**Hand-over after the visit: automatic slide stainer**

The customer makes diagnostic reagents and wants a benchtop machine to sell alongside them to hospital pathology laboratories. It is an automatic slide stainer for immunohistochemistry. A technician loads it, walks away and comes back to stained tissue.

What it must do:
- Take 42 standard slides (ISO 8037, 26 x 76 mm). Each is heated separately, up to 95 °C for antigen retrieval, and must not dry out.
- Hold 56 reagents of 25 ml each at about 10 °C in a 25 °C room.
- Put doses of 20 to 600 microlitres on any slide from any reagent, without carry-over.
- Put any of six bulk liquids, rinses and others, on any slide, with at least 400 ml of each on board, and clear rinses off the glass afterwards.
- Get from the farthest reagent to the farthest slide within 2 s, not counting dips.

Where it goes:
- A bench 800 mm deep, with 2.1 m of length free, screen included. In use, lid and screen may reach out over the front edge. A service duct runs 1.3 m above the bench top and nothing may touch it.
- 180 kg at most, as a crew carries it in by hand.
- 230 V, 2000 W.
- Wash water and buffer come from containers at its left. Hazardous and harmless waste go back there separately.
- Salt solutions, dyes and oil get spilled, and the outside is wiped daily.
- Opening the lid must stop all motion. IEC 61010-1 applies.

It is a premium product. Laboratories keep it for years, so reliability and service count for more than the last bit of cost, but the price has to stand up against established machines.

Volume is 100 a year. We are instrument builders with a sheet-metal and machine shop. There is money for a mould only where a part is needed at least 500 times a year. Final assembly is done by general fitters with hand tools.

The designer's answer:

**Forty-two slides on one bench**

The deck sets the size of everything else. A slide with walls and a drain round it needs about 42.5 mm across and 98 mm front to back. Three rows of fourteen take 595 x 294 mm. Seven racks of eight vials, at 44 mm pitch, stand to their left. That gives a cabinet 1,335 mm wide, and about 1.86 m with the screen swung out to the side. Two rows of 21 would add 7 x 42.5 = 298 mm and pass the 2.1 m limit. Four rows would make the cabinet 680 + 98 = 778 mm deep and leave 22 mm of the bench for the mains plug, which is too little. So it is three rows.

A carousel would need less travel. But 42 heaters of 30 W draw 1,260 W, or 52.5 A at 24 V, and that current and all the drains would have to cross a turning joint. I keep slides and vials still and move a head over them on a gantry.

The lid could hinge at the rear edge. Opened 68 degrees, its front corner would then stand at 717 + 677 x sin 68° = 1,345 mm, in the duct. I put a roof member across the machine, some 200 mm ahead of its rear, and hinge the hood there, 465 mm behind its front. The corner then rises to about 1,147 mm. Two 150 N gas springs hold it: open, 300 N x 0.117 m = 35 N·m against 21 of weight; shut, about 20 against 26, so it stays down. If one loses its gas, the other's 17.5 N·m would let the open hood drop, so the left one has a half-round steel sleeve along its rod, which catches the tube's end when the hood is fully open and is released by hand.

**A metre of travel without racking**

The probe must reach the wash well at the left and the last slide at the right, so X runs 1,003 mm, Y 350 mm and Z 142 mm. The X beam is a 40 x 80 mm hollow extrusion, 1,203 mm long, with walls of 3 mm, and 2 beside the belt. About 9.5 kg spread along it and 2 kg of head in the middle bend it by less than 0.1 mm, which is little beside the 2 mm at which anything passes over the glass.

Beam and head weigh about 11.5 kg by estimate. Driven from one side at 5 m/s², they would put 11.5 x 5 x 0.6 = 35 N·m into two pairs of guide blocks, each 44 mm apart. That is nearly 400 N on each block, and 0.01 mm of play in them would let the far end lag by 0.3 mm. So both ends are pulled, by two 15 mm belts from one cross shaft. The Y motor gives 1.2 N·m through a 2:1 belt. The rated 130 N at a 9.55 mm pulley radius needs 0.62 N·m from it, and the acceleration takes only 58 N. X needs 40 N x 9.55 mm = 0.38 N·m of its motor's 0.65. Z is a motor with an 8 mm lead screw, rated at 70 N, to push the probe through the vials' septa. None needs a brake: X and Y lie level, and the screw's friction and the motor's detent hold the light probe.

The Y rails are ordinary profile rails, as they lie outside the side frames. The X rail hangs over open slides, so it gets dry polymer sliders and no grease. Tubes and leads go through one chain at the deck's left edge and one lying on its side above the beam.

**Wet glass, dry electrics**

Each slide lies on a 24 mm wide aluminium plate with its edges free, so that surface tension holds the reagent on top. Oil from one of the six bottles covers the pool against drying. A lid on each station would hold moisture better, but would need 42 moving covers. I accept the open pool, and its drying has to be tested.

Clearing the rinse by tilting each slide would also need 42 mechanisms. One air knife on the head does it. A small slide table lowers it between the station's walls, and nine 1 mm jets sweep the glass as Y moves. At an estimated 8 l/min they blow at 0.000133 / 0.00000707 = 19 m/s. The six bulk liquids have a tube and nozzle each, so none passes through another's line.

Rinses fall into gutters in the 19 mm station plate, 9 mm down over 589 mm, or 1 in 65. A sloping bench could cancel that, so the feet adjust over 13 mm and the fitter levels the machine on this plate. The heater boards are screwed under the plate, with their components in recesses behind a 5 mm web. Each heater's lead passes this web through a sealed hole.

Waste from slides and wash well goes through one diverter valve to two pumps and two couplings at the left. Hazardous and harmless steps run in turn. What is left in the shared inlets is the weak spot of that choice. The control program therefore still sends the first rinse after a hazardous step to the hazardous side, at the cost of more such waste; how much it takes has to be tested. A stainless wall on the base shuts the 230 V parts off, and no tube crosses it. Only the mains switch, in an insulating boot at the front, and its two leads lie outside it.

The vials stand 25 mm deep in aluminium racks on a cold plate with two 60 W thermoelectric modules. The upper 35 mm of each vial stands in the air under the hood, which the slide stations warm. That makes racks easy to load and costs cooling.

**What a hundred a year allows**

Covers, deck and brackets are laser-cut and folded, which needs no tools of their own. The side frames are 9.5 mm aluminium plate, and blocks and carriages are cut from plate or milled. The long members are extrusions, sawn and drilled in jigs; their dies cost far less than moulds. Moulds go only to slide holders and stops (4,200 of each a year), vials and caps (5,600 of each), rack handles (700) and the blow-moulded bottles (600). Holders and stops are glass-filled PPS, for the heat and the reagents. Motors, guides, pumps, syringe, knife lift and screen are bought.

The fitters build upward: base and frames, power supplies and pumps, then the deck, built aside with cooler and stations and lowered in whole. The Y guides, beam and head follow, then rear wall, roof, covers and hood. Dowels locate the beams, and the belt idlers' tension screws set the X beam square. For service, pumps come out forward through the bottle bay, and each heater unplugs from above.

**Against the brief**

- 42 ISO 8037 slides: met, 3 x 14 pockets of 26.5 x 76.7 mm for slides of 26 x 76 mm.
- 95 °C: to be tested. Plate, glass and liquid hold about 19 J/K, so 30 W needs 45 s for 70 K before losses.
- No drying out: to be tested.
- 56 reagents of 25 ml: met, about 33 ml to the brim. 10 °C: to be tested with all stations at 95 °C, once the heat that reaches the vials has been worked out.
- Doses of 20 to 600 microlitres: the syringe covers the range. It is listed as 2.5 ml, but its drawn 7.34 mm bore and 30 mm stroke hold 1.27 ml, so its size must be settled before it is ordered; accuracy and carry-over to be tested.
- Six liquids of 400 ml: met, about 470 ml below the neck. Clearing the glass: to be tested.
- 2 s: met by calculation. 895 mm at 600 mm/s, with 5 m/s², takes 1.6 s.
- Bench: met, 1.86 m by 715 mm with the screen square, which leaves 85 mm for the mains plug. Duct: met, 1,156 mm of 1,300 with the feet screwed right out.
- 180 kg: I budgeted 140 kg, but the pieces add up to nearer 158. Still inside; to be weighed.
- 2000 W: to be tested. 1,260 W of heat and 19 A at 24 V for the rest make 1,716 W, or about 1,910 W from the mains if the supplies reach 90% efficiency. Below 86% it would be missed, unless the heaters take turns.
- Supplies and wastes at the left: met, with four couplings. Purity of the two wastes: to be tested.
- Lid stops motion: to be tested. A switch in the hood's jamb drops a timed safety relay on the rear wall, which stops the pumps at once. The gantry has no brake and would coast a little if it lost its supply at the same moment. The relay therefore first makes the drives brake, in 0.6 / 5 = 0.12 s from full speed, and cuts their supply after 0.2 s. The fans keep turning, out of reach; the customer has yet to be asked whether "all motion" includes them. If so, the relay must drop them too, and with them the cooling modules and the heater supply, which need their air.
- Spills and wiping: to be tested. Deck seams are sealed, and a pan lies under the bottles and the pumps' fittings. The acrylic hood can craze under alcohol, so it is to be wiped with mild detergent only. Whether the laboratories can keep to that is an open question to the customer; if not, the panes, edge bands and light lens, all acrylic, need another material.
- IEC 61010-1: to be tested.
- Moulds only from 500 a year: met, the fewest being 600. Hand-tool assembly: planned with screws, nuts, dowels and snap-in parts, to be proved on the first machine.
- Years of reliable use: not shown. The life of belts, dry sliders, pumps and septa has to be worked out or tested.
- Price: not costed. Before release it has to be, and compared with established machines.

design.py (build123d, millimetres) builds the pieces and their assembly, and ends with product, the parts list, where each made piece names the folder of its shop programs. Its other words: bodies: what moves as one, the first standing still; joins: how the copies of a body hold; joints: a tree, each at 0 in the pose drawn; stops: copies that meet at the end of a range; loops: pins that close a linkage; couples: gears, screws, belts and cables; cables: drawn only; order: each copy with the way it comes from, and how far; show: about six seconds of the product at work; yearly: how many are made in a year; spec: the ratings, loads, sizes and flows of such a product; drives: what moves each axis; tools: tool points with their payload. Part 1 of 6:

FILE: design.py
"""Benchtop slide stainer: an XYZ gantry over 42 heated slide stations and 56 cooled reagent vials.

Pieces that come once are drawn about the machine's origin (left cover, front face, bench), the hood as it is when shut.
Pieces that come several times are drawn about their own.
"""

import math
from functools import cache
from typing import NamedTuple

from build123d import *


PX, NX, PY, NY, PZ, NZ = (1, 0, 0), (-1, 0, 0), (0, 1, 0), (0, -1, 0), (0, 0, 1), (0, 0, -1)
ADD, CUT, KEEP = Mode.ADD, Mode.SUBTRACT, Mode.INTERSECT

# Sheet and plate gauges
T_PAN, T_COVER, T_DECK, T_ALU, T_BASE, T_HEAD, T_FRAME, T_CARRIAGE, T_STATIONS = 1.21, 1.52, 1.9, 3.04, 6.35, 7.94, 9.53, 12.7, 19.05
T_COLD, T_PANE, T_BAND, T_LENS, T_INSULATOR, T_BOARD = 19.05, 5, 15, 3, 6, 1.6

# Body
WIDTH, DEPTH, BOTTOM, TOP, CORNER_R = 1335, 680, 15, 715, 45
MID_X = WIDTH / 2
SEAM = 0.3
LOW_SEAM_Z, HIGH_SEAM_Z, SEAM_SCREW = 106, 636, 7.5
BAND_W, BAND_LEG = 18, 61.5
BAND_STUD_X, BAND_STUD_Z = 10, (90, 365, 640)
COVER_Y0, COVER_Y1 = 18.3, 677.7
SKIRT_X = 105


def other(x):
    """The same place on the right-hand side."""
    return WIDTH - x


def grid(*axes):
    """Every combination of the given coordinates."""
    points = [()]
    for axis in axes:
        points = [(*p, v) for p in points for v in (axis if isinstance(axis, (tuple, list)) else (axis,))]
    return points


def about(middle, half):
    return (middle - half, middle + half)


def row(first, pitch, count):
    return [first + pitch * i for i in range(count)]


# Chassis
BASE_Z = BOTTOM + T_COVER
FLOOR_Z = BASE_Z + T_BASE
ROOF_Z = TOP - T_COVER
BASE_X = BAND_LEG + 0.5
FRAME_IN = 82
FRAME_OUT = FRAME_IN - T_FRAME
FRAME_MID = FRAME_IN - T_FRAME / 2
FRAME_Y0, FRAME_Y1 = 8, DEPTH - T_COVER
WINDOW_Y, WINDOW_Z = (47, 580), (338, 620)
BEAM_WAY_Y, BEAM_WAY_Z = 597, 380  # the window is longer where the X beam runs
TAB_L, TAB_TOP, TAB_SCREW_Y, TAB_SCREW_Z = 56, 365, (187, 215), 360  # a tab in the window holds each end of the Y beam; its screws from the beam's middle
POST_Y, POST_W, POST_H = (46, 650), 16, 30
POST_L = FRAME_OUT - T_COVER
MID_POST_Y = 293
LIFT_W, LIFT_Z0, LIFT_SCREW_Z, LIFT_SOCKET_Z, LIFT_HOLE_D = 25, 71, 80, 84, 17
# The feet screw 4 in and 9 out: a spirit level on the station plate sets them, and their nuts lock them
FEET, FOOT_PAD, FOOT_HEX, FOOT_STUD_L, FOOT_NUT_T = grid((120, 545, other(120)), (90, 635)), 5, 3, 25, 4
MEMBER_Y0, MEMBER_SIZE = 472, 40
MEMBER_Y, MEMBER_Z = MEMBER_Y0 + MEMBER_SIZE / 2, ROOF_Z - MEMBER_SIZE / 2
BULKHEAD_Y, BULKHEAD_Z0, BULKHEAD_FLANGE = 640, 158, 28
BULKHEAD_BACK = BULKHEAD_Y + T_COVER
SPLASH_X0, SPLASH_TOP, SPLASH_KNEE_Z, SPLASH_TOE = 290, 335, 272, (570, 232)
LONG_SPACER = 40
SPLASH_Y = BULKHEAD_Y - LONG_SPACER - T_COVER
FILTER_AT, FILTER_SIZE, FILTER_T, FILTER_FAN = (330, 500), 150, 15, 120
HATCH_X, HATCH_Z, HATCH_LAP = (1150, 1248), (364, 610), 20
SPARE_SCREWS = [(77, 692), (61, 655), (458, 690)]
GASKET_D, GASKET_BORE, GASKET_T = 134, 114, 16  # squeezed by a quarter
DOWEL_D, DOWEL_TIGHT, DOWEL_SLIP, DOWEL_SLOT = 4, 3.99, 4.02, 6  # of each pair, one enters a reamed hole and one a slot that points at it

# Front
OPEN_X0, OPEN_X1, SILL_Z = 210, other(FRAME_IN) - T_ALU, 186
JAMB_DEPTH, SILL_DEPTH, JAMB_SCREW_Y, JAMB_SCREW_Z = 40, 38, 22, (261, 600)
PARTITION_X1 = OPEN_X0 - T_ALU
BAY_X, BAY_Z = (594, 1232), (59.5, 163.5)
LIGHT_AT, LIGHT_L, LIGHT_H, LIGHT_STUDS = (382, 105.5), 294, 13, 158
SWITCH_X, MAINS_SWITCH_Z, STOP_BUTTON_Z = 1202, 98, 143

# Left side
GRIP_AT, GRIP_L, GRIP_H = (348, 318), 128, 34
PORT_Y, PORT_TOP = (53, 276), 182
PORT_X = FRAME_OUT - LONG_SPACER - T_COVER
PORT_ROW, COUPLING_Z, SOCKET_Z = row(127, 37, 4), 141, 166
SIDE_SWITCH_AT = (50, 230)
SWITCH_POST_AT = (POST_Y[0] - SEAM_SCREW, 199)
PAD_Z, PAD_T, PAD_RIB = (129, 182), 1.2, 0.8
RIB_W, RIB_PITCH, RIB_COUNT = 4, 7.5, 7

# Deck
DECK_Z = SILL_Z - T_ALU
DECK_UNDER = DECK_Z - T_DECK
DECK_Y0, DECK_FLANGE, DECK_SCREW_Z = 7, 24, 169
DIVIDER_X, DIVIDER_Y, DIVIDER_W, DIVIDER_H = (217, 555), (53, 440), 20, 52
LEDGE_Y = (58, 198)
PILLARS, PILLAR_D = [(199, 200), (199, 360), (580, 186), (560, 534)], 12  # under the deck, beside the cooler and the stations
GRILLE_AT, GRILLE_PITCH, GRILLE_COUNT = (870, 80), (22, 18), (9, 5)
DRIP_X, DRIP_Y = (592, 1222), (160, 236)

# Slide stations
STATION_X, STATION_Y = row(597, 42.5, 14), row(215, 98, 3)
PLATE_X, PLATE_Y, DECK_STANDOFF, DECK_STANDOFF_D = (566, 1245), (200, 524), 22, 7.1
PLATE_Z0 = DECK_UNDER + DECK_STANDOFF
PLATE_Z1 = PLATE_Z0 + T_STATIONS
BASIN_Z, BASIN_RIM = PLATE_Z1 - 2, 3.5  # the stations stand in a shallow basin
HOLDER_W, HOLDER_Y, HOLDER_H, HOLDER_FLOOR, HOLDER_WALL = 37, (8.2, 89.4), 21, 11, 2
MOAT_Z, PEDESTAL_W, PEDESTAL_Y = 6, 23, (11.5, 77.5)
NOTCH_Y, NOTCH_Z = 30, 10  # the walls are low along the label, for finger and thumb
POCKET_W, POCKET_END, SLIDE_T = 26.5, 84.7, 1  # takes ISO 8037 slides, 26 x 76 x 1
GLASS_Z = HOLDER_FLOOR + T_ALU
LOW_RIB_Z = GLASS_Z + SLIDE_T / 2  # beyond the label no rib reaches the pool on the glass
GUIDE_RIBS, GUIDE_RIB_W, LEAD_IN, LEAD_IN_Z = ((13, HOLDER_H - 1), (76, LOW_RIB_Z)), 1.8, 3, 15.4  # each pair's y and top
STATION_SCREW_Y, LEAD_Y, LEAD_D, GUTTER_Y, GUTTER_W = -4, 40, 18, 82, 8
STOP_W, STOP_L, STOP_H, STOP_WINDOW = 27, 8, 17, (14, 8)
HEATER_PLATE_W, HEATER_PLATE_Y, FOIL = 24, (11, 80), (20, 50, 0.6)
HEATER_SCREW_Y, HEATER_SCREW_SUNK, HEATER_BOSS_D = (15, 74), 0.1, 6.4
FOIL_Y, FOIL_BED = sum(HEATER_SCREW_Y) / 2, HOLDER_FLOOR - FOIL[2]
COLLECTOR_X, DRAIN_Y, GUTTER_DEPTH, DRAIN_DEPTH = 574, STATION_Y[1] + GUTTER_Y, (1.5, 10.5), 12  # a fall of 1 in 65 throughout
# Each gutter falls from its first point to its second: x, y, depth
GUTTERS = [
    *[((STATION_X[-1] + HOLDER_W / 2 - GUTTER_W / 2, y + GUTTER_Y, GUTTER_DEPTH[0]), (COLLECTOR_X + 1, y + GUTTER_Y, GUTTER_DEPTH[1])) for y in STATION_Y],
    *[((COLLECTOR_X, y + GUTTER_Y - s, GUTTER_DEPTH[1] + 0.1), (COLLECTOR_X, DRAIN_Y + s, DRAIN_DEPTH)) for y, s in ((STATION_Y[0], 1), (STATION_Y[-1], -1))],
]
HEATER_BOARD_X, HEATER_BOARD_W, RECESS_W, RECESS_DEPTH = (584, 1200), 52, 36, 12  # the tallest part on the board stands 10.5
HEATER_BOARD_HOLES = grid((34, 289, 587), about(0, 22))

# Reagents
LANE_X, LANE_RIB = row(254, 44, 7), 5
COLD_X, COLD_Y = LANE_X[3], (176, 436)
DEW_AT, DEW_X, DEW_W, DEW_DEPTH, SPOUT_D, SPOUT_L = (452, 186), about(COLD_X, 148), 10, 2.5, 6, 25  # condensate gutter
COLD_Z0, LANE_Z = DECK_Z + T_INSULATOR, 195
RIB_Z = COLD_Z0 + T_COLD
RACK_Y, RACK_W, RACK_L, RACK_H, RACK_FLOOR = 195, 38, 231, 28, 3
NOSE_CHAMFER, MAGNET_D, MAGNET_T, MAGNET_Z, MAGNET_SUNK = 3, 6, 3, 7.5, 0.2
TONGUE_W, TONGUE_L, TONGUE_H, TONGUE_R = 19, 28, 23, 6.5
RAMP_Y, RAMP_Z0, RAMP_RIB_Y, RAMP_RIB_H, RAMP_SCREW_Y = (44, 100), SILL_Z - 0.5, (62, 80), 7, (110, 140)
HANDLE_L, HANDLE_W, HANDLE_TIP_H = 95, 24, 8
VIAL_Y = row(16, 28, 8)
VIAL_W, VIAL_L, VIAL_H, VIAL_WALL, VIAL_R = 32, 24, 60, 1.2, 4
VIAL_POCKET, SUMP_W, SUMP_TOP, CAP_NECK_H = (31.8, 23.8), 5, 9, 3.8
SINK_Y, SINK_W, SINK_L, SINK_BASE, SINK_FIN = 309, 91, 200, 8, 40
PELTIER_W, PELTIER_T, PELTIER_LEAD, EDGE_TAPE_T = 40, 3.8, 55, 2
SINK_TOP = COLD_Z0 - PELTIER_T
SINK_BOTTOM = SINK_TOP - SINK_BASE - SINK_FIN
COOLER_Y, COOLER_FAN = about(SINK_Y, 50), 92
FAN_HOLES, FAN_T = {92: 82.5, 120: 105}, 25
DUCT_W, DUCT_L, DUCT_TOP, DUCT_FOOT = 97.4, 197.4, 112, 20

# Bulk liquids
BOTTLE_X, BOTTLE_Y, BOTTLE_Z = row(646, 94, 6), 8, 60
BOTTLE_W, BOTTLE_H, BOTTLE_WALL, BOTTLE_EDGE_R = 78, 66, 1.4, 9
BOTTLE_L, BOTTLE_TAIL_R = 110, 26  # half a litre; the round tail keeps its wall when blown
NECK_Y, NECK_D, NECK_H, NECK_PITCH, CAP_D = 42, 54, 26, 5, 62
PAN_X, PAN_Y, PAN_H, PAN_Z = (594, 1168), (7, 167), 24, FLOOR_Z + T_PAN
QUICK_X, QUICK_Y, QUICK_Z, QUICK_BARB_L, QUICK_BARB_Z = [x + 47 for x in BOTTLE_X], 20, 150, 12, 172  # beside each bottle
QUICK_RAIL_Z, QUICK_RAIL_LEG, QUICK_TAB, QUICK_SCREW_Z = (162, 179), 8, 18, 171.5
QUICK_SEAT_Z = QUICK_RAIL_Z[0] + T_COVER
CELL_Y, CELL_L, CELL_H = 33, 100, BOTTLE_Z - T_ALU - PAN_Z
LINER_X, LINER_Y, LINER_TOP, CELL_WAY_Z = (590, 1172), 172, 158, 59
PUMP_X, PUMP_Z = [*BOTTLE_X, BOTTLE_X[0] + 47, BOTTLE_X[1] + 47], 111  # six bulk pumps and two waste pumps
PUMP_HEAD, PUMP_HEAD_L, PUMP_HOLES, PUMP_MOTOR_D, PUMP_MOTOR_L = 40, 30, 15.5, 28, 42
CELL_LIFT, CELL_STOP_GAP = 3, 0.5
WELL_AT, WELL_D, WELL_TOP, WELL_DRAIN, WELL_BORE, WELL_FLOOR, WELL_BASIN = (181, 415), 50, 264, 8, 6.5, 9, (44, 17)
SYRINGE_AT, SYRINGE_STROKE = (90, 76, DECK_Z), 30

# Belts: HTD 3M, 15 wide
BELT_W, BELT_T, BELT_PITCH, SMALL_TEETH, BIG_TEETH = 15, 1.2, 3, 20, 40
HUB_END, HUB_SCREW, MOTOR_GAP, IDLER_L = 17, 13.25, 20, 20
CLAMP_SCREWS, CLAMP_T, CLAMP_GAP, BELT_TOOTH = (11, 12), 4, T_HEAD, 1.2


def tip_radius(teeth):
    return round(teeth * BELT_PITCH / (2 * math.pi) - 0.38, 2)


PULLEY_R = tip_radius(SMALL_TEETH)

# Y axis
Y_RANGE = (-265, 85)
Y_BEAM_W, Y_BEAM_Z, Y_BEAM_Y, Y_SCREW_Z = 30, (306, 366), (106, 568), 318
Y_X = FRAME_OUT - Y_BEAM_W / 2
Y_MID = sum(Y_BEAM_Y) / 2
Y_DOWEL_Y, RAIL_LIP = about(Y_MID, 150), (2.5, 2)
Y_BLOCK_Y, Y_BLOCK_L = (408, 452), 42  # MGN15C
Y_RAIL_L = 460  # the blocks have 9 or more of rail left where the buffers touch
CARRIAGE_Z0 = Y_BEAM_Z[1] + 16
CARRIAGE_Z1 = CARRIAGE_Z0 + T_CARRIAGE
CARRIAGE_Y = sum(Y_BLOCK_Y) / 2
SHAFT_Y, SHAFT_Z, SHAFT_D, STUB_D = 585, CARRIAGE_Z0 - CLAMP_GAP - BELT_T - PULLEY_R, 12, 10
FRONT_BLOCK_Y0, FRONT_BLOCK_TOP, REAR_BLOCK_TOP, Y_IDLER_Y = 50, 394, 377, 80
BEARING_D, BEARING_W, SEAT_L, SHOULDER_D, SHIM_T, SLEEVE_L, COUPLING_L = 19, 5, 28, 17, 3, 12, 35  # bearing 6800
SHAFT_BEARING_D = 21  # bearing 6801
AXLE_D, AXLE_COLLAR_D, AXLE_TAPS, FLAT_L, FLAT_DEPTH = 10, 16, (11.5, 8), 7, 0.5
Y_BELT_X = FRAME_OUT - SEAT_L - SHIM_T - HUB_END
COUPLING_X = FRAME_OUT + SLEEVE_L + COUPLING_L / 2
Y_MOTOR_Z, Y_MOTOR_POST_Z, Y_MOTOR_POST_Y = SHAFT_Z - 90.3, 222, about(SHAFT_Y, 25)
Y_MOTOR_X = FRAME_IN + POST_L + T_BASE
REDUCTION_X = Y_MOTOR_X - MOTOR_GAP
# Two buffers meet the front blocks or the stop posts end on, and take the gantry's 1 J at full speed and peak drive in 5 mm
Y_BUFFER_D, Y_BUFFER_H, Y_BUFFER_Z = 15, 15, 386.5
CARRIAGE_ENDS, CARRIAGE_X0 = (Y_BEAM_Y[0] - Y_RANGE[0] + Y_BUFFER_H, 507), 9.5  # all that moves stays 7 or more from the side covers
STOP_POST_AT = (CARRIAGE_ENDS[1] + Y_BUFFER_H + Y_RANGE[1] + POST_W / 2, 380)
SENSOR_SIZE, SENSOR_HOLES, SENSOR_SEAT = (52, 22, 8), 14, 6
Y_SENSOR_AT = (other(FRAME_OUT - Y_BEAM_W), 165, 353)  # sees the belt clamp pass over it

# X axis
X_RANGE = (-8, 995)
BUFFER_D, BUFFER_H = 10, 12
BEAM_X0, BEAM_Y, BEAM_Z, BEAM_H, BEAM_WALL = 66, (460, 500), 450, 80, 3
BEAM_END_Y, BEAM_END_Z = (466, 494), about(BEAM_Z, 34)
BEAM_WEB = 2  # the front wall beside the belt's return run, whose teeth pass 2.3 from it
BEAM_DOWELS = grid(BEAM_END_Y[1], about(BEAM_Z, 23))
RAIL_Y, TRACK_Y, TRACK_Z, TRACK_D = 455, 451, 37, 10
SLIDER_L, SLIDER_X, SLIDER_SCREW_Z = 29, 35.5, 22
HEAD_X, HEAD_BACK = 170, 438
HEAD_FRONT = HEAD_BACK - T_HEAD
X_BELT_Y = HEAD_BACK + CLAMP_GAP + BELT_T + PULLEY_R
END_X = BEAM_X0 - T_FRAME
END_Y, END_TOP = (424, 505), 493
X_MOTOR_X, X_IDLER_X, IDLER_BLOCK_X, IDLER_BLOCK_Z = 31, 1291.5, 1312, about(BEAM_Z, 28)
END_SCREW_Y, END_SCREW_Z = about(X_BELT_Y, 10), about(BEAM_Z, 22)
MOUNT_Z, MOUNT_EAR_L, MOUNT_SCREW_Y = (BEAM_Z + MOTOR_GAP - T_FRAME, BEAM_Z + MOTOR_GAP), 30, about(X_BELT_Y, 25.5)
MOUNT_SLOT, STEADY_SPACER, STEADY_BEARING_D, X_SHAFT_L = 6, 25, 16, 40  # bearing 625
STEADY_TOP = MOUNT_Z[0] - STEADY_SPACER
X_SENSOR_AT = (HEAD_X - 32, BEAM_Y[0] + 14, BEAM_Z + BEAM_H / 2)  # sees the left slider

# Head
Z_RANGE, Z_LEAD = (-140, 2), 8
HEAD_SIDES, HEAD_Z = (HEAD_X - 58, HEAD_X + 72), (300, 552)
Z_BLOCK_Z, Z_BLOCK_L = 530, 40  # MGN9H
FOOT_TOP, FOOT_T = Z_BLOCK_Z - Z_BLOCK_L / 2 + Z_RANGE[0], 12
SLIDE_BACK, SLIDE_L, SLIDE_Z = HEAD_FRONT - 10, 27, about(Z_BLOCK_Z, 14)
SLIDE_FRONT = SLIDE_BACK - SLIDE_L
SCREW_X, SCREW_Y = HEAD_X - 28, 406
SHELF_TOP = HEAD_Z[1] + T_HEAD
PROBE_Y, PROBE_TIP, PROBE_TOP, PROBE_D, PROBE_WALL = 412, 338, 560, 2, 0.5
PROBE_HOLDER_D, PROBE_COLLAR_D, PROBE_COLLAR_H, PROBE_TAP, NEEDLE_HOLE = 8, 11, 4, 9.5, 2.1
FLAG_Z, FLAG_TIP = (SLIDE_Z[0], SLIDE_Z[0] + 12), HEAD_FRONT - 7
FORK_AT = (HEAD_X - 50, HEAD_FRONT, FLAG_Z[1] - 3)  # the flag cuts its beam from z = -3 up to the top stop, and nowhere else
FORK_W, FORK_GAP, FORK_H, FORK_POST, FORK_HOLES, FORK_SEAT = 13.4, 5, 14, 7, 9.5, 3
STRIPPER_Z, STRIPPER_W, STRIPPER_HOLE, STRIPPER_SCREW_Z = 268, 16, 8, (308, 322)  # 4 over the septa
# The nozzle block rides on a slide table: raised, it clears the vials by 10; lowered, its air knife runs 2 over the glass, and stops short of it
KNIFE_RANGE = (-38, 0)
LIFT_BODY_W, LIFT_BODY_L, LIFT_MOTOR_L, LIFT_DEPTH, TABLE_T, TABLE_Z = 24, 74, 36, 19, 5, (13, 73)
LIFT_SCREWS_Z, TABLE_HOLES, TABLE_SCREW_Z = (12, 62), 9, 21
TABLE_Y = HEAD_FRONT - LIFT_DEPTH
NOZZLE_X, NOZZLE_COLUMN, NOZZLE_Y, NOZZLE_TIP, NOZZLE_L = HEAD_X + 27, 4, row(383, 5.5, 3), 281, 55
NOZZLES = grid(about(NOZZLE_X, NOZZLE_COLUMN), NOZZLE_Y)
NOZZLE_BLOCK_W, NOZZLE_BLOCK_L, NOZZLE_BLOCK_Z, NOZZLE_SCREW_Z = 28, 31, (304, 326), 310
KNIFE_Z, KNIFE_T, KNIFE_BEVEL, KNIFE_ROOT_R = 274, 10, 6, 5
GALLERY_Y, GALLERY_Z, GALLERY_D, GALLERY_L, FEED_D, FEED_TAP = TABLE_Y - KNIFE_BEVEL, KNIFE_Z + KNIFE_BEVEL, 3.3, 24.5, 4.2, 9
# The long 3 mm tube lets 8 l/min through at 1 bar, which leaves the nine jets at 19 m/s, 45 degrees down toward the gutter
JET_D, JET_L, JET_WAY = 1, 4, (0, math.sqrt(0.5), -math.sqrt(0.5))
JETS = grid(row(NOZZLE_X - 9, 2.25, 9), TABLE_Y - KNIFE_BEVEL / 2, KNIFE_Z + KNIFE_BEVEL / 2)
CAMERA_X, CAMERA_Z = HEAD_X + 57, 352
HEAD_BOARD_AT, HEAD_BOARD_SIZE, BOARD_SPACER = (HEAD_X + 50, 490), (44, 110), 6
HEAD_BOARD_HOLES = grid(about(0, 17), about(0, 50))

# Cable chains
CHAIN_T, CHAIN_PITCH, CHAIN_WEB, CHAIN_END = 20, 30, 6, 30
TRAY_Z = BEAM_Z + BEAM_H / 2 + LONG_SPACER
X_CHAIN_Z, X_CHAIN_BEND_X, X_CHAIN_FIXED_X, X_CHAIN_TOW_X = (TRAY_Z + T_ALU, TRAY_Z + T_ALU + 72), 716, 660, HEAD_X + 24
TRAY_X, TRAY_Y, TRAY_POSTS = (140, 1172), (446, 530), grid(row(200, 480, 3), (465, BEAM_END_Y[1]))
X_CHAIN_Y = (HEAD_BACK + T_ALU + CHAIN_WEB + CHAIN_T / 2, BEAM_Y[1] + T_ALU + CHAIN_T / 2)
Y_CHAIN_X, Y_CHAIN_BEND_Y, Y_CHAIN_FIXED_Y, Y_CHAIN_TOW_Y = (86, 126), 290, 400, 455
Y_CHAIN_Z = (DECK_Z + CHAIN_T / 2, DECK_Z + CHAIN_T / 2 + 76)
Y_CHAIN_MID, Y_TOW_Z = sum(Y_CHAIN_X) / 2, Y_CHAIN_Z[1] + CHAIN_T / 2 + CHAIN_WEB
CHAIN_WAY_X, CHAIN_WAY_Y = Y_CHAIN_MID + 4, Y_CHAIN_FIXED_Y + 40

# Hood
HOOD_ANGLE, HINGE_Y, HINGE_Z, HINGE_X = 68, 468, 717, row(304, 426, 3)
HOOD_X, HOOD_Y, HOOD_Z0 = (215, 1245), (3, 460), 189
HOOD_MID = sum(HOOD_X) / 2
HOOD_FLANGE, HOOD_TOP_LEG, HOOD_FRONT_LEG = 28, 40, 45
LOBE_AT, LOBE_R = (52, 655), 23
HOOD_REAR_HOLE = (429, 690)
PANE_X = about(HOOD_MID, 508.5)
PANE_Y0, PANE_Y1, PANE_TOP = HOOD_Y[0] + T_ALU, 436, TOP - T_ALU
HINGE_BAR_Y0, HOOD_HANDLE_L, HOOD_HANDLE_OUT = 415, 290, 22
HOOD_EDGE_X, HOOD_THIRDS = about(HOOD_MID, 498), about(HOOD_MID, 167)
TOP_STUDS = grid(HOOD_EDGE_X, (90, 260, 388, 424), TOP) + grid(HOOD_THIRDS, 424, TOP)
HINGE_STUDS = grid([x for middle in HINGE_X for x in about(middle, 20)], HINGE_Y - 20, TOP)
FRONT_STUDS = grid(HOOD_EDGE_X, HOOD_Y[0], (HOOD_Z0 + 18, 410, 610)) + grid(HOOD_THIRDS, HOOD_Y[0], HOOD_Z0 + 18)
# The switch looks through the left jamb at its magnet, 6 away with the hood shut; it closes at 10, and its thread sets the gap
HOOD_SWITCH_AT, HOOD_SWITCH_L = (HOOD_X[0] - 3, 26, 330), 45
# The gas springs give 35 N m against 21 of weight when the hood is open, and 20 against 26 when it is shut.
STRUT_LOW, STRUT_HIGH, STRUT_EYE = (360, 665), (40, 664), 10
STRUT_X = HOOD_X[0] + T_ALU + T_CARRIAGE + STRUT_EYE / 2
BOSS_D, BOSS_STUD, BOSS_TAP = 16, 9, 13
LAMP_Y, LAMP_L, LAMP_Z = 516, 232, 653
LAMP_DRIVER_X, GLAND_X, GLAND_Y, GLAND_DROP = 860, 746, MEMBER_Y - 6, 16

# Screen: the arm's own x runs along its link
ARM_AT, ARM_ANGLE, ARM_POST_Z, ARM_POST_Y = (1400, 42), -40, (140, 205), 50
ARM_PLATE_Y, ARM_PLATE_Z = about(ARM_POST_Y, 20), (ARM_POST_Z[0] - 18, ARM_POST_Z[1] + 18)
ARM_ELBOW, ARM_WRIST, ARM_SPLIT_Z, SCREEN_X, TILT_Y = (46, 216), (198, 430), 186, 256, -28
SCREEN_SIZE, SCREEN_T, SCREEN_RIM, SCREEN_GLASS, SCREEN_BACK = (382, 252), 32, 7, (345, 204), -42

# Electrics under the deck and behind the bulkhead
HEATER_SUPPLY_AT, SMALL_SUPPLY_AT = (1040, 400), ((720, 390), (720, 540))
COMPUTER_AT, COMPRESSOR_AT, VALVE_AT, TERMINAL_AT, INLET_AT = (400, 550), (190, 500), (520, 300), (1040, 570), (1150, 80)
FUSES_AT, EARTH_BAR_AT, INLET_Y = (930, 635), (1050, 645), FRAME_Y1 - SEAM
CONTACTOR_AT, DEW_INLET = (1040, 507), 11
DRY_X, DRY_Y, DRY_TOP, DRY_FOOT = 597, 313, 108, 20
DRY_WAYS = [(SWITCH_X, INLET_AT[1]), (1228, 40), (1190, 66)]  # the mains switch's two leads and the bay liner's earth
HEATER_SUPPLY, SMALL_SUPPLY, COMPUTER, TERMINAL, EAR_T = (278, 127, 83.5), (215, 115, 30), (180, 130, 52), (80, 40, 36), 2
SCREEN_LEAD_AT = (88, ARM_POST_Z[1])
# Each panel's own earth stud: its place on the outer face, the way it points, the sheet, and the way its lead leaves
EARTH_STUDS = {
    "Deck": ((1100, 535, DECK_Z), NZ, T_DECK, NX), "Rear cover": ((1075, DEPTH, 130), NY, T_COVER, NZ),
    "Front surround": ((180, 0, 60), PY, T_ALU, PX), "Left cover": ((0, 560, 150), PX, T_COVER, NZ),
    "Top cover": ((1200, 660, TOP), NZ, T_COVER, NX), "Right cover": ((WIDTH, 560, 150), NX, T_COVER, NZ),
    "Bay liner": ((LINER_X[1] - T_DECK, 110, 120), PX, T_DECK, NZ), "Bulkhead": ((1110, BULKHEAD_Y, 220), PY, T_COVER, NZ),
}
GROMMET_HOLE, BUSH_HOLE, LARGE_BUSH_HOLE, CHAIN_BUSH_HOLE, BUSH_COLLAR = 12, 16, 30, 40, 8
CONTROL_AT, FLUIDICS_AT, BOARD_SIZE, STANDOFF = (530, 250), (760, 250), (180, 100), 8
BOARD_HOLES = grid(about(0, 85), about(0, 45))
BOARD_Y = BULKHEAD_Y + STANDOFF
RELAY_AT, RELAY, RELAY_EAR = (408, 375), (115, 100, 22.5), 12

# The boards' sockets: the place along the edge; -1 on the lower edge, 1 on the upper, 0 on the right end; the pins, 0 for the supply
CONTROL_SOCKETS = {
    "supply": (-70, -1, 0), "computer": (-54, -1, 4), "stop": (-40, -1, 2), "prime": (-29, -1, 2), "light bar": (-18, -1, 2), "head": (-5, -1, 6),
    "y home": (9, -1, 4), "x home": (23, -1, 4), "x motor": (42, -1, 8), "y motor": (64, -1, 8), "bus": (-65, 1, 4), "contactor": (-50, 1, 2),
    "lamps": (48, 1, 2), "safety relay": (70, 1, 8),
}
FLUIDICS_SOCKETS = {
    "heater bus": (-70, -1, 4), "supply": (-56, -1, 0), "pumps": (-33, -1, 16), "cells": (-3, -1, 14), "levels": (21, -1, 8), "air": (37, -1, 4),
    "coolers": (53, -1, 8), "syringe": (69, -1, 4), "bus": (65, 1, 4), "fan": (50, 1, 2),
}
HEAD_SOCKETS = {"bus": (-6, 1, 6), "home": (7.3, 1, 4), "motor": (-4.4, -1, 8), "probe": (8.8, -1, 2), "lift": (11, 0, 4)}
HEATER_SOCKETS = {"supply": (-8.5, 0, 0), "bus": (9, 0, 6)}
SOCKET_PITCH, PEG_D, PEG_FROM_EDGE, PEG_INSET = 3, 3, 4.67, 2.15  # Molex Micro-Fit 43045


# ---------------------------------------------------------------- screws


class Screws(NamedTuple):
    """A set of like screws: the points under their heads, the way the heads look, and the grip if clinch nuts take them."""

    kind: str
    way: tuple
    points: list
    body: str = "frame"
    grip: float = 0

    @property
    def d(self):
        return int(self.kind.split("M")[1].split("x")[0])

    @property
    def length(self):
        return int(self.kind.split("x")[1])

    @property
    def places(self):
        return [facing(p, self.way) for p in self.points]


def facing(point, way):
    return Location(Plane(origin=point, z_dir=way))


def sides(name, kind, way, points, body="frame", grip=0):
    """The same set on the left and, mirrored, on the right."""
    return {name + " left": Screws(kind, way, points, body, grip), name + " right": Screws(kind, (-way[0], *way[1:]), [(other(x), y, z) for x, y, z in points], body, grip)}


def diagonal(x, y, dx, dy, z):
    return [(x - dx, y - dy, z), (x + dx, y + dy, z)]


def ears(x, y, size, z=FLOOR_Z + EAR_T):
    """The two mounting ears of a boxed unit."""
    return diagonal(x, y, size[0] / 2 - 20, size[1] / 2 + 7, z)


STANDARD = {"Cap": "ISO4762", "Button": "ISO7380", "Countersunk": "ISO10642", "Set": "ISO4026"}
PITCH = {3: 0.5, 4: 0.7, 5: 0.8, 6: 1, 8: 1.25, 12: 1.75}
CLEARANCE = {3: 3.4, 4: 4.5, 5: 5.5, 6: 6.6}
CLINCH_D, STANDOFF_D = 5.4, 4.2
NEMA17, NEMA23 = 31 / 2, 47.14 / 2
BLOCK_SCREWS = ((25, 645), (25, 683))
SINK_SCREW_Y = [y for middle in COOLER_Y for y in about(middle, 28)]

# Set screws, the gas springs' pivots and all screws of beam, head and hood go in with medium thread locker;
# those through the drain pan, the deck, the heater plates and the station plate's basin go in with sealant, and so does the air knife's plug.
SCREWS = {
    **sides("frame", "Countersunk M5x20", NZ, grid(FRAME_MID, (60, 340, 620), BASE_Z)),
    **sides("skirt", "Button M4x8", NZ, grid(94, (98, 348, 598), BOTTOM)),
    **sides("high posts", "Button M5x20", PX, grid(FRAME_IN, POST_Y, about(HIGH_SEAM_Z, SEAM_SCREW))),
    **sides("low posts", "Button M5x20", PX, grid(FRAME_IN, POST_Y, (LIFT_SCREW_Z, *about(LOW_SEAM_Z, SEAM_SCREW)))),
    "mid post": Screws("Button M5x20", PX, grid(FRAME_IN, MID_POST_Y, about(LOW_SEAM_Z, SEAM_SCREW))),
    "switch post": Screws("Button M5x20", PX, grid(FRAME_IN, about(SWITCH_POST_AT[0], SEAM_SCREW), SWITCH_POST_AT[1])),
    "spare holes": Screws("Button M5x8", NX, [(other(FRAME_IN), *p) for p in SPARE_SCREWS]),
    "low arm post": Screws("Button M5x20", NX, grid(other(FRAME_IN), ARM_POST_Y, about(ARM_POST_Z[0], SEAM_SCREW))),
    "high arm post": Screws("Button M5x20", NX, grid(other(FRAME_IN), ARM_POST_Y, about(ARM_POST_Z[1], SEAM_SCREW))),
    "arm": Screws("Button M4x16", PX, [(WIDTH + 6, ARM_POST_Y, z) for z in (ARM_POST_Z[0] - SEAM_SCREW, ARM_POST_Z[1] - SEAM_SCREW, ARM_POST_Z[1] + SEAM_SCREW)]),
    **sides("top cover", "Button M4x10", NX, grid(0, POST_Y, HIGH_SEAM_Z + SEAM_SCREW)),
    "top cover middle": Screws("Button M4x8", PZ, grid((450, 1010), MEMBER_Y, TOP)),
    **sides("side cover", "Button M4x10", NX, grid(0, POST_Y, (HIGH_SEAM_Z - SEAM_SCREW, LOW_SEAM_Z + SEAM_SCREW))),
    "side cover middle": Screws("Button M4x10", NX, grid(0, MID_POST_Y, LOW_SEAM_Z + SEAM_SCREW)),
    "side cover front": Screws("Button M4x10", NX, grid(0, POST_Y[0], SWITCH_POST_AT[1])),
    **sides("skirt side", "Button M4x10", NX, grid(0, POST_Y, LOW_SEAM_Z - SEAM_SCREW)),
    "rear cover": Screws("Button M4x10", PY, grid((FRAME_MID, other(FRAME_MID)), DEPTH, (60, 365, 680))),
    **sides("member", "Cap M5x20", NX, [(FRAME_OUT, MEMBER_Y + s, MEMBER_Z + s) for s in (-13, 13)]),
    "member front": Screws("Button M4x8", NY, [(other(FRAME_IN) - 20, MEMBER_Y0, 691)]),
    "member under": Screws("Button M4x8", NZ, [(other(FRAME_IN) - 27, MEMBER_Y - 3, MEMBER_Z - MEMBER_SIZE / 2)]),
    "partition": Screws("Cap M5x50", PY, grid(PARTITION_X1 - T_FRAME / 2, MEMBER_Y0 + MEMBER_SIZE, about(MEMBER_Z, 7))),
    "jamb left": Screws("Button M4x12", PX, grid(OPEN_X0, JAMB_SCREW_Y, JAMB_SCREW_Z)),
    "jamb right": Screws("Button M4x12", NX, grid(OPEN_X1, JAMB_SCREW_Y, JAMB_SCREW_Z)),
    **sides("bulkhead", "Button M4x10", PX, grid(FRAME_IN + T_COVER, BULKHEAD_Y + 17, (200, 400, 590))),
    **sides("deck", "Button M4x16", NX, grid(FRAME_OUT, (90, 330, 600), DECK_SCREW_Z), grip=T_FRAME + T_DECK),
    "deck rear": Screws("Button M4x8", PY, grid((300, 645, 1035), BULKHEAD_BACK, DECK_SCREW_Z), grip=T_COVER + T_DECK),
    "splash wall": Screws("Cap M4x45", NY, grid((400, 920, 1232), SPLASH_Y, 313), grip=LONG_SPACER + 2 * T_COVER),
    "hatch": Screws(
        "Button M4x8", NY, grid((HATCH_X[0] + HATCH_LAP / 2, HATCH_X[1] - HATCH_LAP / 2), BULKHEAD_Y - T_COVER, (HATCH_Z[0] + HATCH_LAP / 2, HATCH_Z[1] - HATCH_LAP / 2)),
        grip=2 * T_COVER,
    ),
    "safety relay": Screws(
        "Button M4x8", PY, grid(about(RELAY_AT[0], (RELAY[0] + RELAY_EAR) / 2), BULKHEAD_BACK + EAR_T, RELAY_AT[1]), grip=T_COVER + EAR_T,
    ),
    "port panel": Screws("Cap M4x50", NX, grid(PORT_X, (75, 261), COUPLING_Z)),
    "filter": Screws("Cap M4x50", NY, grid(about(FILTER_AT[0], FAN_HOLES[FILTER_FAN] / 2), BULKHEAD_Y - FILTER_T, about(FILTER_AT[1], FAN_HOLES[FILTER_FAN] / 2))),
    **sides("lamp", "Button M3x16", PX, grid(FRAME_IN + 10, about(LAMP_Y, LAMP_L / 2 - 5), LAMP_Z)),
    "lamp driver": Screws("Button M4x8", NZ, grid(about(LAMP_DRIVER_X, 66), MEMBER_Y + 10, MEMBER_Z - MEMBER_SIZE / 2 - 2)),
    "lead gland": Screws("Button M4x8", NZ, grid((GLAND_X - 23, GLAND_X - 10), GLAND_Y, MEMBER_Z - MEMBER_SIZE / 2 - EAR_T)),
    # under the deck
    "coupling rail": Screws("Button M4x8", NY, grid((QUICK_X[0] + 20, sum(QUICK_X) / len(QUICK_X), QUICK_X[-1] - 20), DECK_Y0, QUICK_SCREW_Z), grip=T_DECK + T_COVER),
    "liner": Screws("Button M4x8", PZ, grid((LINER_X[0] - 13, LINER_X[1] + 13), (70, 150), FLOOR_Z + T_DECK)),
    "pumps": Screws(
        "Cap M4x35", NY, [(x + d, LINER_Y - PUMP_HEAD_L, PUMP_Z + d) for x in PUMP_X for d in about(0, PUMP_HOLES)], grip=PUMP_HEAD_L + T_DECK,
    ),
    "dry wall": Screws("Button M4x8", PZ, grid((700, 1150), DRY_Y - 11, FLOOR_Z + T_COVER) + grid(DRY_X - 11, (400, 620), FLOOR_Z + T_COVER)),
    "duct": Screws("Button M4x8", PZ, grid(about(COLD_X, DUCT_W / 2 + 10), about(SINK_Y, 60), PAN_Z)),
    "load cells": Screws("Cap M4x30", PZ, grid(BOTTLE_X, (CELL_Y + 80, CELL_Y + 93), PAN_Z + 24)),
    "cradles": Screws("Countersunk M3x10", PZ, grid(BOTTLE_X, (CELL_Y + 7, CELL_Y + 20), BOTTLE_Z)),
    "cell stops": Screws("Set M4x8", NZ, grid(BOTTLE_X, CELL_Y + 12, PAN_Z + CELL_LIFT - CELL_STOP_GAP - 8)),  # take a hand's weight off the cells
    "supplies": Screws("Button M4x8", PZ, ears(*HEATER_SUPPLY_AT, HEATER_SUPPLY) + [p for place in SMALL_SUPPLY_AT for p in ears(*place, SMALL_SUPPLY)]),
    "computer": Screws("Button M4x8", PZ, ears(*COMPUTER_AT, COMPUTER)),
    "compressor": Screws("Button M4x16", PZ, diagonal(*COMPRESSOR_AT, 36, 45, FLOOR_Z + 10)),
    "valve": Screws("Button M4x8", PZ, diagonal(*VALVE_AT, 25, 25, FLOOR_Z + EAR_T)),
    "terminals": Screws("Button M4x8", PZ, ears(*TERMINAL_AT, TERMINAL) + ears(*FUSES_AT, TERMINAL) + ears(*CONTACTOR_AT, TERMINAL)),
    "earth bar": Screws("Button M4x8", PZ, diagonal(*EARTH_BAR_AT, 42, 0, FLOOR_Z + EAR_T)),
    "inlet bracket": Screws("Button M4x8", PZ, grid(about(INLET_AT[0], 33), INLET_Y - 15, FLOOR_Z + T_COVER)),
    "pillar feet": Screws("Button M5x16", NZ, [(*p, BASE_Z) for p in PILLARS]),
    "pillar heads": Screws("Button M5x10", PZ, [(*p, DECK_Z) for p in PILLARS]),
    "earth": Screws("Button M4x8", PZ, [(TERMINAL_AT[0] + 80, TERMINAL_AT[1] - 30, FLOOR_Z + 1.5)]),
    "boards": Screws("Button M3x8", PY, [(x + dx, BOARD_Y + T_BOARD, z + dz) for x, z in (CONTROL_AT, FLUIDICS_AT) for dx, dz in BOARD_HOLES]),
    # on the deck
    "dividers": Screws("Button M4x12", NZ, grid(DIVIDER_X, about(sum(DIVIDER_Y) / 2, 160), DECK_UNDER)),
    "ledge": Screws("Button M4x20", PX, grid(other(FRAME_OUT), about(sum(LEDGE_Y) / 2, 50), DECK_Z + DIVIDER_H / 2)),
    "ledge end": Screws("Button M4x8", NY, grid(other(FRAME_IN) - DIVIDER_W / 2, LEDGE_Y[0], DECK_Z + DIVIDER_H / 2)),
    "cold plate": Screws("Countersunk M4x16", PZ, grid((LANE_X[0], LANE_X[-1]), (COLD_Y[0] + 24, COLD_Y[1] - 20), LANE_Z), grip=LANE_Z - DECK_UNDER),
    "rack ramp": Screws("Countersunk M4x16", PZ, grid((LANE_X[0], LANE_X[-1]), RAMP_SCREW_Y, LANE_Z), grip=LANE_Z - DECK_UNDER),
    "heat sink": Screws("Countersunk M4x16", PZ, grid(COLD_X, SINK_SCREW_Y, LANE_Z)),
    "cooler fans": Screws("Cap M4x35", NZ, [p for y in COOLER_Y for p in diagonal(COLD_X, y, FAN_HOLES[COOLER_FAN] / 2, FAN_HOLES[COOLER_FAN] / 2, SINK_BOTTOM - FAN_T)]),
    "wash well": Screws("Button M4x12", NZ, diagonal(*WELL_AT, 12, -14, DECK_UNDER)),
    "syringe pump": Screws("Button M4x8", NZ, diagonal(SYRINGE_AT[0] + 40, SYRINGE_AT[1], 25, 12, DECK_UNDER)),
    "station plate": Screws("Countersunk M5x30", PZ, grid((PLATE_X[0] + 14, STATION_X[7] + 21, PLATE_X[1] - 15), (PLATE_Y[0] + 12, PLATE_Y[1] - 12), BASIN_Z)),
    "stations": Screws("Button M3x10", PZ, grid(STATION_X, [y + STATION_SCREW_Y for y in STATION_Y], BASIN_Z + 2 * HOLDER_WALL)),
    "heater plates": Screws("Countersunk M3x20", PZ, grid(STATION_X, [y + dy for y in STATION_Y for dy in HEATER_SCREW_Y], BASIN_Z + GLASS_Z - HEATER_SCREW_SUNK)),
    "heater boards": Screws("Button M3x8", NZ, [(HEATER_BOARD_X[0] + dx, y + LEAD_Y + dy, PLATE_Z0 - T_BOARD) for y in STATION_Y for dx, dy in HEATER_BOARD_HOLES]),
    # Y axis
    **sides("y beam", "Button M5x16", PX, grid(FRAME_IN, (Y_MID - 197, Y_MID, Y_MID + 197), Y_SCREW_Z)),
    **sides("y tabs", "Button M4x20", PX, grid(FRAME_IN, [y for half in TAB_SCREW_Y for y in about(Y_MID, half)], TAB_SCREW_Z)),
    **sides("stop post", "Button M5x20", PX, grid(FRAME_IN, STOP_POST_AT[0], about(STOP_POST_AT[1], SEAM_SCREW))),
    **sides("front block", "Button M5x20", PX, grid(FRAME_IN, (FRONT_BLOCK_Y0 + 12, Y_BEAM_Y[0] - 12), Y_SCREW_Z)),
    **sides("rear block", "Button M5x20", PX, grid(FRAME_IN, about(SHAFT_Y, 9), Y_SCREW_Z)),
    **sides("y rail", "Cap M3x12", PZ, grid(Y_X, [Y_MID + 40 * hole for hole in (-5, -4, -1, 1, 4, 5)], Y_BEAM_Z[1] + 5.5)),
    **sides("y tension", "Cap M4x35", NY, grid(Y_X, FRONT_BLOCK_Y0, SHAFT_Z)),
    **sides("y axle", "Button M5x8", PX, grid(FRAME_OUT + 1.2, Y_IDLER_Y, SHAFT_Z)),
    **sides("y idler", "Cap M5x30", NX, grid(Y_BELT_X - IDLER_L / 2, Y_IDLER_Y, SHAFT_Z)),
    **sides("y pulley", "Set M4x6", PZ, grid(Y_BELT_X + HUB_SCREW, SHAFT_Y, SHAFT_Z + STUB_D / 2 - FLAT_DEPTH + 6), "cross shaft"),
    **sides("coupling stub", "Set M4x8", PZ, grid(COUPLING_X - 10, SHAFT_Y, SHAFT_Z + STUB_D / 2 - FLAT_DEPTH + 8), "cross shaft"),
    **sides("coupling shaft", "Set M4x8", PZ, grid(COUPLING_X + 10, SHAFT_Y, SHAFT_Z + SHAFT_D / 2 - FLAT_DEPTH + 8), "cross shaft"),
    "big pulley": Screws("Set M4x6", PZ, grid(REDUCTION_X - HUB_SCREW, SHAFT_Y, SHAFT_Z + SHAFT_D / 2 - FLAT_DEPTH + 6), "cross shaft"),
    "y motor pulley": Screws("Set M4x8", PZ, grid(REDUCTION_X + HUB_SCREW, SHAFT_Y, Y_MOTOR_Z + 10.7), "y rotor"),
    "y motor posts": Screws("Button M5x20", NX, grid(FRAME_OUT, Y_MOTOR_POST_Y, about(Y_MOTOR_POST_Z, SEAM_SCREW))),
    "y motor plate": Screws("Button M4x16", PX, grid(Y_MOTOR_X, Y_MOTOR_POST_Y, about(Y_MOTOR_POST_Z, SEAM_SCREW))),
    "y motor": Screws("Cap M4x16", PX, grid(Y_MOTOR_X + 5, about(SHAFT_Y, NEMA23), about(Y_MOTOR_Z, NEMA23))),
    "y sensor": Screws("Button M3x10", PX, grid(Y_SENSOR_AT[0] + SENSOR_SEAT, about(Y_SENSOR_AT[1], SENSOR_HOLES), Y_SENSOR_AT[2])),
    **sides("y carriage", "Cap M3x16", PZ, [(x, y, CARRIAGE_Z1) for x in about(Y_X, 12.5) for middle in Y_BLOCK_Y for y in about(middle, 10)], "beam"),
    **sides("y clamp", "Cap M3x25", PZ, grid(about(Y_BELT_X, CLAMP_SCREWS[0]), about(CARRIAGE_Y, CLAMP_SCREWS[1]), CARRIAGE_Z1), "beam"),
    **sides("end plate", "Countersunk M5x25", NZ, grid(END_X + T_FRAME / 2, (439, 480), CARRIAGE_Z0), "beam"),
    "y chain fixed": Screws("Button M4x6", NZ, grid(about(Y_CHAIN_MID, 10), Y_CHAIN_FIXED_Y - 10, DECK_UNDER)),
    "y chain towed": Screws("Button M4x8", PZ, grid(about(Y_CHAIN_MID, 10), Y_CHAIN_TOW_Y - CHAIN_END / 2, Y_TOW_Z + T_ALU), "beam"),
    "y tow arm": Screws("Button M4x10", NZ, grid(about(Y_CHAIN_MID, 10), BEAM_END_Y[1], BEAM_Z - BEAM_H / 2 - T_ALU), "beam"),
    # X axis
    **sides("beam", "Button M5x20", NX, grid(END_X, BEAM_END_Y, BEAM_END_Z), "beam"),
    "x rail": Screws("Countersunk M5x12", NY, grid(row(232, 240, 5), RAIL_Y, about(BEAM_Z, 19)), "beam"),
    "x motor mount": Screws("Cap M5x40", NX, grid(END_X - MOUNT_EAR_L, MOUNT_SCREW_Y, sum(MOUNT_Z) / 2), "beam"),
    "x motor": Screws("Cap M3x45", NZ, grid(about(X_MOTOR_X, NEMA17), about(X_BELT_Y, NEMA17), STEADY_TOP - T_BASE), "beam"),
    "x pulley": Screws("Set M4x8", NY, grid(X_MOTOR_X, X_BELT_Y - 10, BEAM_Z + HUB_SCREW), "x rotor"),
    "idler block": Screws("Cap M5x40", PX, grid(IDLER_BLOCK_X, END_SCREW_Y, END_SCREW_Z), "beam"),
    "x idler": Screws("Cap M5x50", PZ, grid(X_IDLER_X, X_BELT_Y, IDLER_BLOCK_Z[1]), "beam"),
    "x sensor": Screws("Button M3x10", PZ, grid(about(X_SENSOR_AT[0], SENSOR_HOLES), X_SENSOR_AT[1], X_SENSOR_AT[2] + SENSOR_SEAT), "beam"),
    "chain tray": Screws("Countersunk M4x50", PZ, [(*p, X_CHAIN_Z[0]) for p in TRAY_POSTS], "beam"),
    "x chain fixed": Screws("Button M4x8", NZ, grid(about(X_CHAIN_FIXED_X + CHAIN_END / 2, 7), X_CHAIN_Y[1], TRAY_Z), "beam"),
    # head
    "sliders": Screws("Countersunk M5x16", NY, grid(about(HEAD_X, SLIDER_X), HEAD_FRONT, about(BEAM_Z, SLIDER_SCREW_Z)), "head"),

    "x clamp": Screws("Countersunk M3x20", NY, grid(about(HEAD_X, CLAMP_SCREWS[1]), HEAD_FRONT, about(BEAM_Z, CLAMP_SCREWS[0])), "head"),
    "z rail": Screws("Cap M3x8", NY, grid(HEAD_X, HEAD_FRONT - 3, row(FOOT_TOP + 11, 60, 3)), "head"),
    "z shelf": Screws("Cap M4x16", PZ, grid(about(SCREW_X, 14), HEAD_BACK - T_HEAD / 2, SHELF_TOP), "head"),
    "z motor": Screws("Countersunk M3x12", NZ, grid(about(SCREW_X, NEMA17), about(SCREW_Y, NEMA17), HEAD_Z[1]), "head"),
    "z foot": Screws("Button M4x16", PY, grid((HEAD_X - 34, HEAD_X - 14), HEAD_BACK, FOOT_TOP - FOOT_T / 2), "head"),
    "stripper": Screws("Button M3x8", NY, grid(HEAD_X, HEAD_FRONT - T_COVER, STRIPPER_SCREW_Z), "head"),
    "knife lift": Screws("Button M3x12", PY, grid(NOZZLE_X, HEAD_BACK, [HEAD_Z[0] + z for z in LIFT_SCREWS_Z]), "head"),
    "nozzle block": Screws("Cap M3x35", NY, grid(about(NOZZLE_X, TABLE_HOLES), TABLE_Y - NOZZLE_BLOCK_L, HEAD_Z[0] + TABLE_SCREW_Z), "knife"),
    "nozzles left": Screws("Set M3x8", NX, grid(NOZZLE_X - NOZZLE_COLUMN - PROBE_D / 2 - 8, NOZZLE_Y, NOZZLE_SCREW_Z), "knife"),
    "nozzles right": Screws("Set M3x8", PX, grid(NOZZLE_X + NOZZLE_COLUMN + PROBE_D / 2 + 8, NOZZLE_Y, NOZZLE_SCREW_Z), "knife"),
    "knife plug": Screws("Set M4x4", PX, [(NOZZLE_X + NOZZLE_BLOCK_W / 2, GALLERY_Y, GALLERY_Z)], "knife"),
    "camera": Screws("Button M3x12", PY, grid(about(CAMERA_X, 10), HEAD_BACK, CAMERA_Z), "head"),
    "head board": Screws("Button M3x12", NY, [(HEAD_BOARD_AT[0] + dx, HEAD_FRONT - BOARD_SPACER - T_BOARD, HEAD_BOARD_AT[1] + dz) for dx, dz in HEAD_BOARD_HOLES], "head"),
    "x tow arm": Screws("Button M4x10", PY, grid(X_CHAIN_TOW_X + CHAIN_END / 2, HEAD_BACK + T_ALU, (505, 519)), "head"),
    "x chain towed": Screws("Button M4x8", NY, grid(X_CHAIN_TOW_X + CHAIN_END / 2, HEAD_BACK, (566, 592)), "head"),
    "z sensor": Screws("Button M3x10", NY, grid(FORK_AT[0], HEAD_FRONT - FORK_SEAT, about(FORK_AT[2], FORK_HOLES)), "head"),
    "z slide": Screws("Cap M3x30", NY, grid(about(HEAD_X, 7.5), SLIDE_FRONT, about(Z_BLOCK_Z, 8)), "probe"),
    "z flag": Screws("Button M3x8", NY, grid(about(SCREW_X, 8.5), SLIDE_FRONT - T_PAN, sum(FLAG_Z) / 2), "probe"),
    "z nut": Screws("Button M3x10", PZ, grid(about(SCREW_X, 8), SCREW_Y, SLIDE_Z[1] + 3.5), "probe"),
    "probe holder": Screws("Set M4x8", PX, grid(HEAD_X + 12, PROBE_Y, Z_BLOCK_Z), "probe"),
    # hood
    "hinges fixed": Screws("Button M4x12", NY, [(x, HINGE_Y - 2, 691) for middle in HINGE_X for x in about(middle, 20)]),
    "strut block left": Screws("Button M4x12", NX, [(HOOD_X[0], y, z) for y, z in BLOCK_SCREWS], "hood"),
    "strut block right": Screws("Button M4x12", PX, [(HOOD_X[1], y, z) for y, z in BLOCK_SCREWS], "hood"),
    "screen": Screws("Button M4x10", PY, grid(about(SCREEN_X, 37.5), SCREEN_BACK + 4, about(ARM_WRIST[1], 37.5)), "screen"),  # VESA 75
}


# ---------------------------------------------------------------- sketch planes and features


def plan(z):
    """Sketch in x, y; extrudes upward."""
    return Plane.XY.offset(z)


def side(x):
    """Sketch in y, z; extrudes to the right."""
    return Plane.YZ.offset(x)


def front(y):
    """Sketch in x, z; a negative amount extrudes backward."""
    return Plane.XZ.offset(-y)


def span(u, v, r=0, mode=ADD):
    """A rectangle between two pairs of coordinates."""
    with Locations((sum(u) / 2, sum(v) / 2)):
        if r:
            RectangleRounded(abs(u[1] - u[0]), abs(v[1] - v[0]), r, mode=mode)
        else:
            Rectangle(abs(u[1] - u[0]), abs(v[1] - v[0]), mode=mode)


def discs(points, d, mode=CUT):
    with Locations(*points):
        Circle(d / 2, mode=mode)


def slots(points, length, width, angle=0, mode=CUT):
    with Locations(*points):
        SlotOverall(length, width, rotation=angle, mode=mode)


def corners(sketch, *points):
    """The sketch's corners nearest to the points."""
    return [sketch.vertices().sort_by_distance((*p, 0))[0] for p in points]


def block(x, y, z, mode=ADD):
    with Locations((sum(x) / 2, sum(y) / 2, sum(z) / 2)):
        Box(abs(x[1] - x[0]), abs(y[1] - y[0]), abs(z[1] - z[0]), mode=mode)


def rods(points, way, d, length, mode=ADD):
    """Cylinders that run from the points along the way."""
    with Locations(*[facing(p, way) for p in points]):
        Cylinder(d / 2, length, align=(Align.CENTER, Align.CENTER, Align.MIN), mode=mode)


def rod(d, z, mode=ADD):
    """A cylinder on the z axis."""
    rods([(0, 0, z[0])], PZ, d, z[1] - z[0], mode)


def drafted(x, y, z, r, draft, mode=ADD):
    """A rounded block that narrows from z[0] to z[1]."""
    with BuildSketch(plan(z[0])) as outline:
        span(x, y, r)
    extrude(outline.sketch, amount=z[1] - z[0], taper=draft, mode=mode)


def turned(*profile):
    """A solid of revolution about z from (radius, z) points."""
    with BuildPart(mode=Mode.PRIVATE) as body:
        with BuildSketch(Plane.XZ):
            with BuildLine():
                Polyline(*profile, close=True)
            make_face()
        revolve(axis=Axis.Z)
    return body.part


def flange(start, end, out, up, reach, t, r=None):
    """A right-angle bend and its leg. start and end lie on the outer corner line; the sheet runs along out and turns up."""
    bend = (r or t) + t
    with BuildSketch(Plane(origin=start, x_dir=out, z_dir=Vector(out).cross(Vector(up)))) as section:
        discs([(-bend, bend)], 2 * bend, ADD)
        discs([(-bend, bend)], 2 * (bend - t))
        span((-bend, 0), (0, bend), mode=KEEP)
        span((-t, 0), (bend, reach))
    run = Vector(end) - Vector(start)
    extrude(section.sketch, amount=run.length, dir=run.normalized())


@cache
def tap_shape(d, depth):
    """A blind tapped hole: thread to depth, the core three pitches further, the drill's point."""
    core, floor = (d - PITCH[d]) / 2, depth + 3 * PITCH[d]
    return turned((0, 0), (d / 2, 0), (d / 2, -depth), (core, -depth), (core, -floor), (0, -floor - 0.6 * core))


def tapped(places, d, depth):
    with Locations(*places):
        add(tap_shape(d, depth), mode=CUT)


def drilled(places, d, depth):
    """Blind holes that end in the drill's point."""
    with Locations(*places):
        add(turned((0, 0), (d / 2, 0), (d / 2, -depth), (0, -depth - 0.3 * d)), mode=CUT)


def seats(name, at):
    return [at.inverse() * p for p in SCREWS[name].places]


def tap(*names, at=Location()):
    """Blind tapped holes for the named screws, in a piece that stands at this place."""
    for name in names:
        s = SCREWS[name]
        tapped(seats(name, at), s.d, s.length + 1.5 * PITCH[s.d] + 0.5)


def pierce(names, d_of, at, past):
    for name in names:
        s = SCREWS[name]
        with Locations(*seats(name, at)):
            Cylinder(d_of(s) / 2, s.length + past, align=(Align.CENTER, Align.CENTER, Align.MAX), mode=CUT)


def tap_through(*names, at=Location(), past=6):
    pierce(names, lambda s: s.d, at, past)


def clinch(*names):
    """Holes that take the shanks of clinch nuts."""
    pierce(names, lambda s: CLINCH_D, Location(), 0)


def earth_hole(piece):
    """Takes the piece's earth stud; the coat is masked round it."""
    point, way, t, _ = EARTH_STUDS[piece]
    rods([point], way, 4, t, CUT)


def clear(*names, at=Location()):
    """Clearance holes for the named screws."""
    pierce(names, lambda s: CLEARANCE[s.d], at, 0)
    for name in names:
        s = SCREWS[name]
        if s.kind.startswith("Countersunk"):
            with Locations(*seats(name, at)):
                Cone(s.d / 2, 1.12 * s.d, 0.62 * s.d, align=(Align.CENTER, Align.CENTER, Align.MAX), mode=CUT)


def flat_points(name, axes):
    """The named screws' places in a sketch plane, such as "yz"."""
    return [tuple(p["xyz".index(a)] for a in axes) for p in SCREWS[name].points]


class Thread(NamedTuple):
    """Threads of a bought unit: they start at the points and run along the way."""

    d: float
    depth: float
    way: tuple
    points: list
    male: bool = False
    pitch: float = 0

    def draw(self):
        rods(self.points, self.way, self.d, self.depth, ADD if self.male else CUT)

    def listed(self):
        return [{"male": self.male, "d": self.d, "pitch": self.pitch or PITCH[self.d], "from": p, "to": tuple(Vector(p) + Vector(self.way) * self.depth)} for p in self.points]


# ---------------------------------------------------------------- chassis

BAND_STUDS = grid((BAND_STUD_X, other(BAND_STUD_X)), BAND_STUD_Z)
LIGHT_STUD_POINTS = grid(about(LIGHT_AT[0], LIGHT_STUDS), LIGHT_AT[1])


def make_base_plate():
    with BuildPart() as part:
        with BuildSketch(plan(BASE_Z)):
            span((BASE_X, other(BASE_X)), (T_ALU + SEAM, FRAME_Y1), 3)
            slots(grid(COLD_X, row(SINK_Y - 88, 16, 12)), 90, 8)  # cooler air intake
        extrude(amount=T_BASE)
        rods([(*p, BASE_Z) for p in FEET], PZ, 8, T_BASE, CUT)
        rods([(x, y, BASE_Z) for x, y in flat_points("cell stops", "xy")], PZ, 4, T_BASE, CUT)
        clear("frame left", "frame right", "pillar feet")
        tap_through("skirt left", "skirt right", "liner", "load cells", "supplies", "computer", "compressor", "valve", "terminals", "earth", "earth bar", "inlet bracket")
        tap_through("dry wall", "duct")
    return part.part
